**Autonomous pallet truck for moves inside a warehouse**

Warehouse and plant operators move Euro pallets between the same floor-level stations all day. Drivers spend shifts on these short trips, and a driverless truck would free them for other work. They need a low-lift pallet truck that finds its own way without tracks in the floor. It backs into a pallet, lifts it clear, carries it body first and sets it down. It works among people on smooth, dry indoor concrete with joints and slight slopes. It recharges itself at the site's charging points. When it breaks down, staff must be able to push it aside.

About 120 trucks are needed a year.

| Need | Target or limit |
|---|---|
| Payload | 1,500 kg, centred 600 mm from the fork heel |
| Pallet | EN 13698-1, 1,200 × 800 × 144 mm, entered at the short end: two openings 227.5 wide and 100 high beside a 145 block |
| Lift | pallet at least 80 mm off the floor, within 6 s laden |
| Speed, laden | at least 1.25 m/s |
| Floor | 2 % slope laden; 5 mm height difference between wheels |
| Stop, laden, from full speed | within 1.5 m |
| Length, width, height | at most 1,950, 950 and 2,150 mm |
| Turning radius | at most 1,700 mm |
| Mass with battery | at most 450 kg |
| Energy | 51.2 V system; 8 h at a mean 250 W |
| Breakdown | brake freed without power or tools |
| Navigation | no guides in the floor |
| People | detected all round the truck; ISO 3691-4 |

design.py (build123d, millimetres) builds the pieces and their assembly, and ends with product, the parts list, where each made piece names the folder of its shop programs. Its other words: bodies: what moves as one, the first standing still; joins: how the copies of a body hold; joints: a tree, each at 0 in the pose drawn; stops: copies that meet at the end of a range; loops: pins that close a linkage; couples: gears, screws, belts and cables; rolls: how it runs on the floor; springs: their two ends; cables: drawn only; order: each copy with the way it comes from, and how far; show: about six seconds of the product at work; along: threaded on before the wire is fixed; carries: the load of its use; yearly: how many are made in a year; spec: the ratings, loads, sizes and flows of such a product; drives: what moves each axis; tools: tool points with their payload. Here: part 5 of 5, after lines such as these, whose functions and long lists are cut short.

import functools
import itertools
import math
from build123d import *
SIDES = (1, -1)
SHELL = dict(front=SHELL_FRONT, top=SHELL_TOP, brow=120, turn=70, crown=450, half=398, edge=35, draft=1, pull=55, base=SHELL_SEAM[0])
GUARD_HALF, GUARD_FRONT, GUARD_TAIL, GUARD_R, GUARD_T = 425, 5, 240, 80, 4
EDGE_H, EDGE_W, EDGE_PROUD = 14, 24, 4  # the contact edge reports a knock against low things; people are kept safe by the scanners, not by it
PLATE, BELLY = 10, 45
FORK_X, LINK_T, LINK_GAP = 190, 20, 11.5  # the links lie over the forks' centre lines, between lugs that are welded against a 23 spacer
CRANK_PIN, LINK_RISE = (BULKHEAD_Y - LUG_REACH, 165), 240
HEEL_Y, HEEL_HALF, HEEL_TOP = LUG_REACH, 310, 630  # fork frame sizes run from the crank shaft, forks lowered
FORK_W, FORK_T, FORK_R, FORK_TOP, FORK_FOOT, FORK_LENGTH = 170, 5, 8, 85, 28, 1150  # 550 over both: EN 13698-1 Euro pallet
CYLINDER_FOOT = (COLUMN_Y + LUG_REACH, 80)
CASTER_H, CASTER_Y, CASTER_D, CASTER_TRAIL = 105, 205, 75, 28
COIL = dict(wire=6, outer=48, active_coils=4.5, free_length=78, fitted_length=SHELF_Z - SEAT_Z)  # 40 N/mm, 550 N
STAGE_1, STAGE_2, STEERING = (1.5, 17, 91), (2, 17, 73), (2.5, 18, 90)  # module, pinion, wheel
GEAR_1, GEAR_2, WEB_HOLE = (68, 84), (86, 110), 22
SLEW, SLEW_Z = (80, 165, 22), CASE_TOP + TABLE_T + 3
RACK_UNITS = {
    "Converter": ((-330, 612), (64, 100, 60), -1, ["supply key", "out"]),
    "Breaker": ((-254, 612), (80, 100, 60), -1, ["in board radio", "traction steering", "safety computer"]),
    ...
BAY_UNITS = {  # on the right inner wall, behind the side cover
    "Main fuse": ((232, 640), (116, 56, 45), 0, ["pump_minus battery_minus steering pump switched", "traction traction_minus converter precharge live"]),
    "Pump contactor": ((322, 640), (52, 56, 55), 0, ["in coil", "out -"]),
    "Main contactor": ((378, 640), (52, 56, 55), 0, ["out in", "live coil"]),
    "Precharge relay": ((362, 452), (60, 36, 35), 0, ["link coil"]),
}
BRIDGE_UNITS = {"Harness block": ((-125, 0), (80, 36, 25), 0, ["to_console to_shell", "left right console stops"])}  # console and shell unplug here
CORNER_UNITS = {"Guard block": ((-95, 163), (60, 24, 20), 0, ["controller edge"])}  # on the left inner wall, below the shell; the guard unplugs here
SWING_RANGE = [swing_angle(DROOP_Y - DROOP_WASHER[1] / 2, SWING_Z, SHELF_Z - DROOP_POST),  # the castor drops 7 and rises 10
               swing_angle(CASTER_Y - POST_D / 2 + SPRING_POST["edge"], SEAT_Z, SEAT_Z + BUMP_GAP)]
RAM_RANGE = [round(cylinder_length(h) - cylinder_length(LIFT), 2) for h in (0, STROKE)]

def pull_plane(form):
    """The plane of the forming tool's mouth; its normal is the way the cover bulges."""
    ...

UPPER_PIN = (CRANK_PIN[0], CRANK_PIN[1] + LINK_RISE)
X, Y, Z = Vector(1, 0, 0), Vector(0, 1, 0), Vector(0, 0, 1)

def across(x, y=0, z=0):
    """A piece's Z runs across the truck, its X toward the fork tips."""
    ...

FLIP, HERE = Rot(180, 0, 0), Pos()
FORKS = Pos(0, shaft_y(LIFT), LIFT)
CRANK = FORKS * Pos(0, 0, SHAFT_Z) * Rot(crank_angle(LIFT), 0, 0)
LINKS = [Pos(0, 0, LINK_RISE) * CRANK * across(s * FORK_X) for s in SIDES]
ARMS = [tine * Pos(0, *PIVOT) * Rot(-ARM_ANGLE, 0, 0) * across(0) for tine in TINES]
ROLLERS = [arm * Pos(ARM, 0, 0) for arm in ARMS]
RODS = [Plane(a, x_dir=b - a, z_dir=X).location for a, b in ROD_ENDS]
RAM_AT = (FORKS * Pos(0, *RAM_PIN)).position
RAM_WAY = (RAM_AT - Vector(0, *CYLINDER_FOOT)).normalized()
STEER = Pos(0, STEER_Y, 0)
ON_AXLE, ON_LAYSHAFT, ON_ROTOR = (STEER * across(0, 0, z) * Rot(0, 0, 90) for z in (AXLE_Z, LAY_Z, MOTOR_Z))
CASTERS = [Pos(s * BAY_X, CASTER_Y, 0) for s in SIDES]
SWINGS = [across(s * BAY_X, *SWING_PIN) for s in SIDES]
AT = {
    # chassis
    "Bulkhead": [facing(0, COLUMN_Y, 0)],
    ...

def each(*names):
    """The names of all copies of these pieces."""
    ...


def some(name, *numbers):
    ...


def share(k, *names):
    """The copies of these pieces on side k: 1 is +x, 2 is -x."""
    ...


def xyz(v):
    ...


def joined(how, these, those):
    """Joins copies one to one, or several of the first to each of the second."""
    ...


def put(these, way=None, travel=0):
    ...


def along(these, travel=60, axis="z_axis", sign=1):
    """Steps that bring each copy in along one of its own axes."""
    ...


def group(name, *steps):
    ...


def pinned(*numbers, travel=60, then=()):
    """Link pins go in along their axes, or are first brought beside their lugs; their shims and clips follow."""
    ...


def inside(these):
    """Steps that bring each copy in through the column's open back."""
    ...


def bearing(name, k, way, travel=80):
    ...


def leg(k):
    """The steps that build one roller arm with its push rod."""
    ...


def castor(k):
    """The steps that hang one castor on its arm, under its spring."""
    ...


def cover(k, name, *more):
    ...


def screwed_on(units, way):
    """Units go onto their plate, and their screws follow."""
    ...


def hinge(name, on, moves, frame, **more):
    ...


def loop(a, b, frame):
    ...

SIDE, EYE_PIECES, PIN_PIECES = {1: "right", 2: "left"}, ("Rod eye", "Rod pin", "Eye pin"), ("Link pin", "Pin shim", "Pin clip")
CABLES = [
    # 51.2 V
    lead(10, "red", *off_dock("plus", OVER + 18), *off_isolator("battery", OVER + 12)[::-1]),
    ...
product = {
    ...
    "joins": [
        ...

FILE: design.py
        *joined("weld", each("Guard spacer"), each("Right frame", "Left frame")),
        *joined("weld", each("Fork", "Cheek") + each("Link lug")[4:8], ["Heel plate-1"]), *joined("weld", each("Cheek") + each("Link lug")[8:], ["Lift beam-1"]),
        *[w for name in ("Fork nose", "Pivot block", "Entry lug", "Web bar") for w in joined("weld", each(name), each("Fork"))],
        *joined("weld", each("Fork", "Cheek", "Heel plate", "Web bar"), ["Sole plate-1"]), *joined("weld", each("Web bar"), each("Pivot block")),
        *joined("weld", each("Crank plate"), ["Crank tube-1"]), *joined("weld", each("Arm plate"), each("Arm tube")),
        *joined("weld", each("Rod stud"), each("Push rod")), *joined("weld", each("Rod eye"), each("Push rod", "Caster arm")),
        *joined("weld", each("Guard rim", "Guard face"), ["Guard band-1"]),  # stitched, so the guard stays straight
        *joined("weld", each("Edge rail", "Guard riser"), each("Guard rim")),  # stitched
        ["Column cap-1", "Column-1", "weld"], ["Lidar stand-1", "Column cap-1", "weld"],
        # projection welds
        *joined("weld", each("Mount nut"), ["Column-1"]), *joined("weld", each("Back nut"), ["Column back-1"]),
        # bushes, bearings, dowels and spring pins
        *joined("press", each("Link bush")[:16], each("Crank plate", "Upper link")), *joined("press", each("Link bush")[16:], each("Arm plate", "Caster lug")),
        *joined("press", each("Shaft bush"), ["Crank tube-1"]), *joined("press", each("Pivot bush"), each("Pivot block")),
        *joined("press", each("Roller bearing outer"), each("Load roller")),
        *joined("press", each("Wheel bearing inner", "Axle bearing inner", "Axle gear"), ["Drive axle-1"]),
        *joined("press", each("Layshaft bearing inner") + ["First gear-1"], ["Layshaft-1"]),
        *joined("press", each("Axle seal", "Case dowel", "Turntable dowel"), ["Gear case-1"]),
        *joined("press", each("Steering stop", "Carrier dowel"), ["Drive carrier-1"]), ["Tyre band-1", "Wheel hub-1", "press"],
        *joined("press", each("Pinion pin"), each("Steering pinion")), ["Motor pin-1", "Motor rotor-1", "press"], *joined("press", each("Eye pin"), each("Rod eye")),
        *[w for name in ("Pivot pin", "Axle pin") for w in joined("press", each(name), some("Arm plate", 1, 3))],
        *joined("press", each("Hood insert"), ["Camera hood-1"]),  # knurled and melted in
        *joined("snap", ["Grommet-1"] + each("Hose grommet", "Charge grommet", "Column grommet"), ["Bulkhead-1"]), ["Grommet-2", "Drive bridge-1", "snap"],
        *joined("snap", each("Plate grommet"), ["Electrics plate-1"]),
        *joined("snap", each("Lead grommet"), ["Column-1"]), ["Lamp grommet-1", "Lidar stand-1", "snap"],
        # bonded
        ["Seal sleeve-1", "Drive axle-1", "glue"],  # retaining compound keeps the oil from creeping under it
        *joined("glue", each("Right lens", "Left lens"), ["Shell-1"]),
        *[w for name in ("LED strip", "Foot LED") for w in joined("glue", each(name), each("Right lens", "Left lens"))], ["Screen lamp-1", "Screen housing-1", "glue"],
        ["Contact edge-1", "Guard rim-1", "glue"], ["Status lamp-1", "Head-1", "glue"], ["Hood camera-1", "Camera hood-1", "glue"],
    ],
    "joints": [
        hinge("steering", "chassis", "steering head", STEER * Pos(0, 0, SLEW_Z), range=[-90, 90]),
        hinge("steering pinion", "chassis", "steering pinion", AT["Steering gearmotor"][0]),
        hinge("encoder pinion", "chassis", "encoder pinion", AT["Steering encoder"][0]),
        hinge("traction", "steering head", "drive wheel", ON_AXLE),
        hinge("layshaft", "steering head", "layshaft", ON_LAYSHAFT * Pos(0, 0, GEAR_1[1])),
        hinge("motor rotor", "steering head", "motor rotor", ON_ROTOR),
        hinge("cylinder foot", "chassis", "cylinder", across(0, *CYLINDER_FOOT)),
        {"name": "lift", "type": "slide", "on": "cylinder", "moves": "ram", "at": xyz(RAM_AT - RAM_WAY * 130), "axis": xyz(RAM_WAY), "range": RAM_RANGE},
        hinge("crank", "chassis", "crank", across(0, *CRANK_PIN)),
        hinge("crank shaft", "crank", "forks", CRANK * across(0)),
        *[joint for k, side in SIDE.items() for joint in (
            hinge(f"{side} link", "chassis", f"{side} link", across(SIDES[k - 1] * FORK_X, *UPPER_PIN)),
            hinge(f"{side} rod", "crank", f"{side} rod", RODS[k - 1]),
            hinge(f"{side} arm", "forks", f"{side} arm", ARMS[k - 1]),
            hinge(f"{side} roller", f"{side} arm", f"{side} roller", ROLLERS[k - 1]),
            hinge(f"{side} entry roller", "forks", f"{side} entry roller", AT["Entry roller"][k - 1]),
            # The spring and the floor set it; it droops only where the floor dips.
            hinge(f"{side} suspension", "chassis", f"{side} caster arm", SWINGS[k - 1] * FLIP, range=SWING_RANGE, holds_by="load"),
            hinge(f"{side} caster", f"{side} caster arm", f"{side} caster", CASTERS[k - 1] * Pos(0, 0, CASTER_H - 12)),
            hinge(f"{side} caster wheel", f"{side} caster", f"{side} caster wheel", AT["Caster wheel"][k - 1]),
        )],
    ],

    "loops": [
        loop("ram", "forks", across(*RAM_AT)),
        *[loop(f"{side} link", "forks", LINKS[k - 1]) for k, side in SIDE.items()],
        *[loop(f"{side} rod", f"{side} arm", AT["Rod eye"][k - 1]) for k, side in SIDE.items()],
    ],
    "stops": [
        *[{"joint": f"{side} suspension", "at": end, "between": [f"Caster arm-{k}", f"{name}-{k}"]}
          for k, side in SIDE.items() for end, name in zip(SWING_RANGE, ("Droop washer", "Spring post"))],
        *[{"joint": "lift", "at": end, "between": ["Cylinder ram-1", "Cylinder barrel-1"]} for end in RAM_RANGE],
    ],
    "couples": [
        {"follows": "layshaft", "drive": "traction", "ratio": -STAGE_2[2] / STAGE_2[1], "between": ["Layshaft-1", "Axle gear-1"]},
        {"follows": "motor rotor", "drive": "layshaft", "ratio": -STAGE_1[2] / STAGE_1[1], "between": ["Motor pinion-1", "First gear-1"]},
        *[{"follows": name, "drive": "steering", "ratio": -STEERING[2] / STEERING[1], "between": [pinion, "Turntable-1"]}
          for name, pinion in zip(("steering pinion", "encoder pinion"), each("Steering pinion"))],
    ],
    "springs": [{"copy": f"Wheel spring-{k}", "from": [f"{side} caster arm", xyz(at.position)], "to": ["chassis", xyz(at.position + Z * COIL["fitted_length"])]}
                for (k, side), at in zip(SIDE.items(), AT["Wheel spring"])],
    "drives": [
        {"joint": "traction", "by": ["Motor stator-1", "Motor rotor-1"], "rated": 103, "peak": 250, "speed": 780, "brake": True},  # 4.8 Nm x 23 x 0.94; 1.43 m/s
        {"joint": "steering", "by": ["Steering gearmotor-1", "Steering shaft-1"], "rated": 108, "peak": 220, "speed": 90},  # 0.64 Nm x 200 x 0.85
        {"joint": "lift", "by": ["Cylinder barrel-1", "Cylinder ram-1"], "rated": 18000, "peak": 20000, "speed": 25,
         "brake": True},  # 16 MPa relief on a 40 bore; its brake is the check valve
    ],
    "tools": [{"on": "Fork-1", "at": xyz(FORKS.position + Vector(0, HEEL_Y + PLATE + 600, FORK_TOP)), "payload_kg": 1500}],
    "rolls": {"along": [0, -1, 0], "driven_by": "traction",
              "wheels": [["traction", "Tyre-1"], *[[f"{side} {joint}", f"{name}-{k}"] for k, side in SIDE.items() for joint,
                                                   name in (("roller", "Load roller"), ("caster wheel", "Caster wheel"))]]},
    "carries": [{"on": each("Fork"), "newtons": 14715}],
    "cables": CABLES,
    "order": [
        # chassis weldment
        put(["Bulkhead-1"]), put(each("Link lug")[:4], -Y, 100), put(["Foot plate-1"], Y, 30), put(each("Foot lug"), Y, 60), put(each("Inner wall"), -Y, 400),
        put(each("Drive ledge"), Z, 300), put(["Drive bridge-1"], Z, 100), put(each("Caster lug"), -Y, 100), put(each("Bay shelf"), -Y, 400), put(each("Spring post"), -Z, 30),
        put(["Top deck-1"], Z, 50),
        *[step for k, name in enumerate(each("Right frame", "Left frame"), 1) for step in (
            group(f"frame {k}", put([name]), *along(share(k, "Guard spacer"), 20)), put([f"@frame {k}"], X * SIDES[k - 1], 150))],
        *along(each("Grommet", "Hose grommet", "Charge grommet"), 30), *along(each("Link bush")[20:], 20),
        # drive module
        group("motor", put(each("Motor stator", "Motor rotor", "Motor brake", "Motor encoder")), put(["Motor pinion-1"], X, 40), *along(each("Motor pin"), 40)),
        group("layshaft", put(["Layshaft-1"]), put(["First gear key-1"], Z, 20), put(["First gear-1"], -X, 50), bearing("Layshaft", 1, -X), bearing("Layshaft", 2, X)),
        group("axle", put(["Drive axle-1"]), put(["Axle gear key-1"], Z, 20), put(["Axle gear-1"], X, 60), bearing("Wheel", 1, -X, 120), bearing("Axle", 1, X)),
        group("gear set", put(["@axle"]), put(["@layshaft"], Z, 120)),  # meshed on the bench, they enter their seats together
        group("wheel", put(["Wheel hub-1"]), put(each("Tyre", "Tyre band"), -X, 90), *along(each("Tyre washer"), 20), *along(each("Tyre screw"), 30)),
        group("carrier", put(["Drive carrier-1"]), put(each("Steering stop", "Carrier dowel", "Steering switch"), Z, 60), put(some("Sensor nut", 1, 2), Z, 40),
              put(each("Steering gearmotor", "Steering shaft"), Z, 70),
              put(each("Steering encoder", "Encoder shaft"), Z, 70), *along(each("Flange screw")), put(each("Steering pinion"), -Z, 60), *along(each("Pinion pin"), 40)),
        group("drive module", put(["Gear case-1"]), put(["Axle seal-1"], X, 90), put(["@gear set"], X, 160), put(each("Case dowel"), X, 40),
              put(["Motor ring-1"], -X, 20), put(["@motor"], -X, 70), *along(each("Motor screw"), 30),
              put(["Case cover-1"], X, 40), *along(each("Case screw", "Oil plug")), put(["Seal sleeve-1"], -X, 90), put(["Wheel key-1"], Z, 20), put(["@wheel"], -X, 220),
              put(["Wheel washer-1"], -X, 60), put(["Wheel nut-1"], -X, 60), put(each("Turntable dowel"), Z, 30), put(["Turntable-1"], Z, 30),
              *along(each("Turntable screw", "Steering dog")),
              put(each("Slewing inner ring", "Slewing outer ring"), Z, 30), *along(each("Inner ring screw")), put(["@carrier"], Z, 80), *along(each("Outer ring screw"))),
        put(["@drive module"], -Z, 650), *along(each("Carrier screw")), put(["Front plate-1"], -Y, 50), *along(each("Front screw"), 30), *castor(1), *castor(2),
        # fork frame and linkage
        group("crank", put(["Crank tube-1"]), put(["Crank plate-1"], X, 60), put(["Crank plate-2"], -X, 60), *along(each("Shaft bush"), 50, sign=-1),
              *along(each("Link bush")[:8], 20)),
        *[group(f"link {k}", put(share(k, "Upper link")), *along(each("Link bush")[4 + 4 * k:8 + 4 * k], 20)) for k in SIDE], *leg(1), *leg(2),
        group("fork frame", put(["Heel plate-1"]), put(each("Fork"), -Z, 80), put(each("Fork nose"), Y, 150), put(each("Pivot block", "Entry lug"), -Z, 90), put(each("Web bar"), -Z, 90),
              put(each("Link lug")[4:8], -Y, 100), put(each("Cheek"), -Y, 400), put(["Sole plate-1"], -Z, 40),
              put(["Lift beam-1"], -Y, 100), put(each("Link lug")[8:], -Y, 80),
              *along(each("Pallet sensor"), 60, sign=-1), *[{"put": [nut], "path": [[0, -55, 0], [0, 0, -60]]} for nut in some("Sensor nut", 5, 6)],
              put(["Sensor nut-7"], -Y, 160),
              *along(each("Pivot bush"), 30, sign=-1), put(["@crank"], -Y, 160), put(["Long shaft-1"], X, 560), *along(each("Shaft screw")),
              *[step for k in SIDE for step in ({"put": [f"@leg {k}"], "path": [[0, 115, 0], [0, 0, -150]]}, put(share(k, "Arm pivot"), X * SIDES[k - 1], 220),
                                                put([f"@link {k}"], -Y, 140))],
              *along(each("Pivot pin"), 50, sign=-1), put(each("Entry roller"), -Z, 70), *pinned(5, 6, travel=160),
              *pinned(9, 10, then=[-Y * 220]), *pinned(11, 12, then=[-Z * 60])),
        {"put": ["Isolator-1"], "path": [[90, 0, 0], [0, 200, 0]]}, *along(each("Isolator screw"), 30),
        *along(each("Rear post"), 30), put(each("Cylinder barrel", "Cylinder ram"), Y, 150), *pinned(7), put(["@fork frame"], Y, 300), *pinned(1, 2, 3, 4, travel=260),
        *pinned(8, then=[Y * 70, Z * 500]),
        *along(each("Lift switch"), 60), *along(some("Sensor nut", 3, 4), 50),
        # electrics
        *screwed_on(CORNER_UNITS, -X),
        put(["Scanner bracket-1"], X, 200), put(["Scanner bracket-2"], -X, 200), *along(each("Bracket screw")), put(each("Safety scanner"), -Y, 140),
        *along(each("Scanner screw")),
        put(["Power pack-1"], X, 220), {"put": some("Pack screw", 1, 2), "path": [[0, 0, 60], [0, -250, 0]]},
        {"put": some("Pack screw", 3, 4), "path": [[0, 0, 60], [0, 45, 0], [250, 0, 0]]}, *screwed_on(BAY_UNITS, X), *screwed_on(BRIDGE_UNITS, Z),
        put(["Battery dock-1"], -X, 220), *along(each("Dock screw"), 200),
        group("electrics", put(["Electrics plate-1"]), *along(each("Plate grommet"), 20), *screwed_on(RACK_UNITS, -Y),
              *along(each("Board post")), put(["Interface board-1"], -Y, 70),
              *along(each("Board screw"), 70)),
        put(["@electrics"], -Y, 140), *along(each("Plate screw"), 110),
        put(["Charge plate-1"], -X, 40), put(each("Charge contact"), -X, 40), *along(each("Charge screw", "Contact screw")),
        put(each("Sounder", "Charge socket", "Brake release"), -X, 60), put(some("Ring nut", 12, 13, 14), X, 50),
        # column
        group("screen", put(["Screen housing-1"]), *along(each("Touch panel", "Screen lamp")), *along(each("Screen bracket"), 30, sign=-1), *along(each("Screen screw"), 30)),
        group("hood", put(["Camera hood-1"]), *along(each("Hood insert"), 20), *along(each("Hood camera"))),
        group("column", put(["Column-1"]), *inside(each("Mount nut")), *inside(each("Lead grommet")), put(["Column cap-1"], Z, 30), put(["Lidar stand-1"], Z, 30),
              *along(each("Lamp grommet"), 20), put(["Head-1"], Z, 90), put(["Lidar-1"], Z, 100),
              *[{"put": [screw], "path": [[0, 0, -120], [0, 140, 0]]} for screw in each("Lidar screw")], put(each("Depth camera", "Camera glass"), -Y, 50),
              *along(each("Camera screw"), 170), put(["Status lamp-1"], -Y, 20), put(["@hood"], -Y, 40), *along(each("Hood screw"), 130),
              *along(each("Dome camera"), 30), put(["@screen"], -Y, 120), *along(each("Mount screw"), 20), *along(each("Antenna"), 30), *inside(each("Stem nut"))),
        group("back", put(["Column back-1"]), *along(each("Back nut"), 20)),
        put(["@column"], Z, 220), *[{"put": [screw], "path": [[0, 40, 0], [0, 200, 80]]} for screw in each("Column screw")], *along(each("Column grommet"), 40),
        put(["@back"], Y, 80), *along(each("Back screw"), 30),
        # shell, guard and console: all come off to the front with the column in place, which bares the electrics
        group("shell", put(["Shell-1"]), put(each("Right lens", "Left lens"), pull_plane(SHELL).z_dir, 150), put(each("LED strip", "Foot LED"), -pull_plane(SHELL).z_dir, 400),
              put(some("Stop collar", 2, 3), Z, 20), put(some("Stop button", 2, 3), Z, 50), put(some("Ring nut", 2, 3), -Z, 40)),
        {"put": ["@shell"], "path": [xyz(pull_plane(SHELL).z_dir * 60), [0, -650, 0]]}, *along(each("Limiter")[:3], 20), *along(each("Shell screw", "Console post")),
        group("guard", put(["Guard band-1"]), put(["Guard rim-1"], -Z, 30), put(["Guard rim-2"], Z, 30), put(["Guard face-1"], -Y, 30),
              put(["Guard riser-1"], Z, 30), put(["Edge rail-1"], -Z, 30), put(["Contact edge-1"], -Z, 30), *along(each("Band screw"), 20)),
        put(["@guard"], -Y, 260), *along(each("Guard screw"), 70),
        group("console", put(["Console-1"]), *along(["Control panel-1"], 80), *along(each("Panel screw"), 80), *along(["Panel bar-1"], 15),
              *along(each("Bar screw"), 30), *along(each("Panel nut"), 30), *along(["Stop collar-1"], 80),
              *along(["Stop button-1"] + each("Push button", "Selector"), 80), *along(["Ring nut-1"] + each("Ring nut")[3:9], 40, sign=-1)),
        {"put": ["@console"], "path": [[0, -21, 60], [0, -650, 0]]}, *along(each("Limiter")[3:], 20), *along(each("Console screw")),
        # battery and covers
        put(each("Battery runner"), -X, 220), *along(each("Runner screw", "Battery stop")),
        {"put": ["Battery-1"], "path": [[-80, 0, 0], [0, 0, 6], [-200, 0, 0]]}, *along(each("Battery screw", "Tab screw")),
        *cover(1, "Side cover", put(each("Key switch", "Service socket"), X, 60), put(some("Ring nut", 10, 11), -X, 60)), *cover(2, "Battery cover"),
        *along(each("Cover screw", "Corner screw"), 30),
        {"put": ["Rear cover-1"], "path": [[0, 25, 0], [400, 0, 0], [400, 0, 0]]}, *along(each("Rear screw"), 10),
    ],
    "show": [
        {"move": {"lift": RAM_RANGE[0]}, "seconds": 0.8},
        {"move": {"traction": -360}, "seconds": 1.2},
        {"move": {"lift": RAM_RANGE[1]}, "seconds": 1.4},
        {"light": True, "seconds": 0.3},
        {"move": {"traction": 300}, "seconds": 1.5},
        {"move": {"steering": 90}, "seconds": 0.8},
        {"move": {"steering": -45}, "seconds": 0.8},
        {"move": {"steering": 0, "lift": 0}, "seconds": 0.8},
    ],
    "spec": {"size": [2 * (GUARD_HALF + EDGE_PROUD), 1749, 1948], "grams": 410000, "volts": 51.2, "watts": 250, "run_hours": 8,
             "loads": [{"in": "Cylinder barrel-1", "bar": 160}, {"in": "Gear case-1", "bar": 0.3}]},  # the relief valve; warm air over the gear oil
}
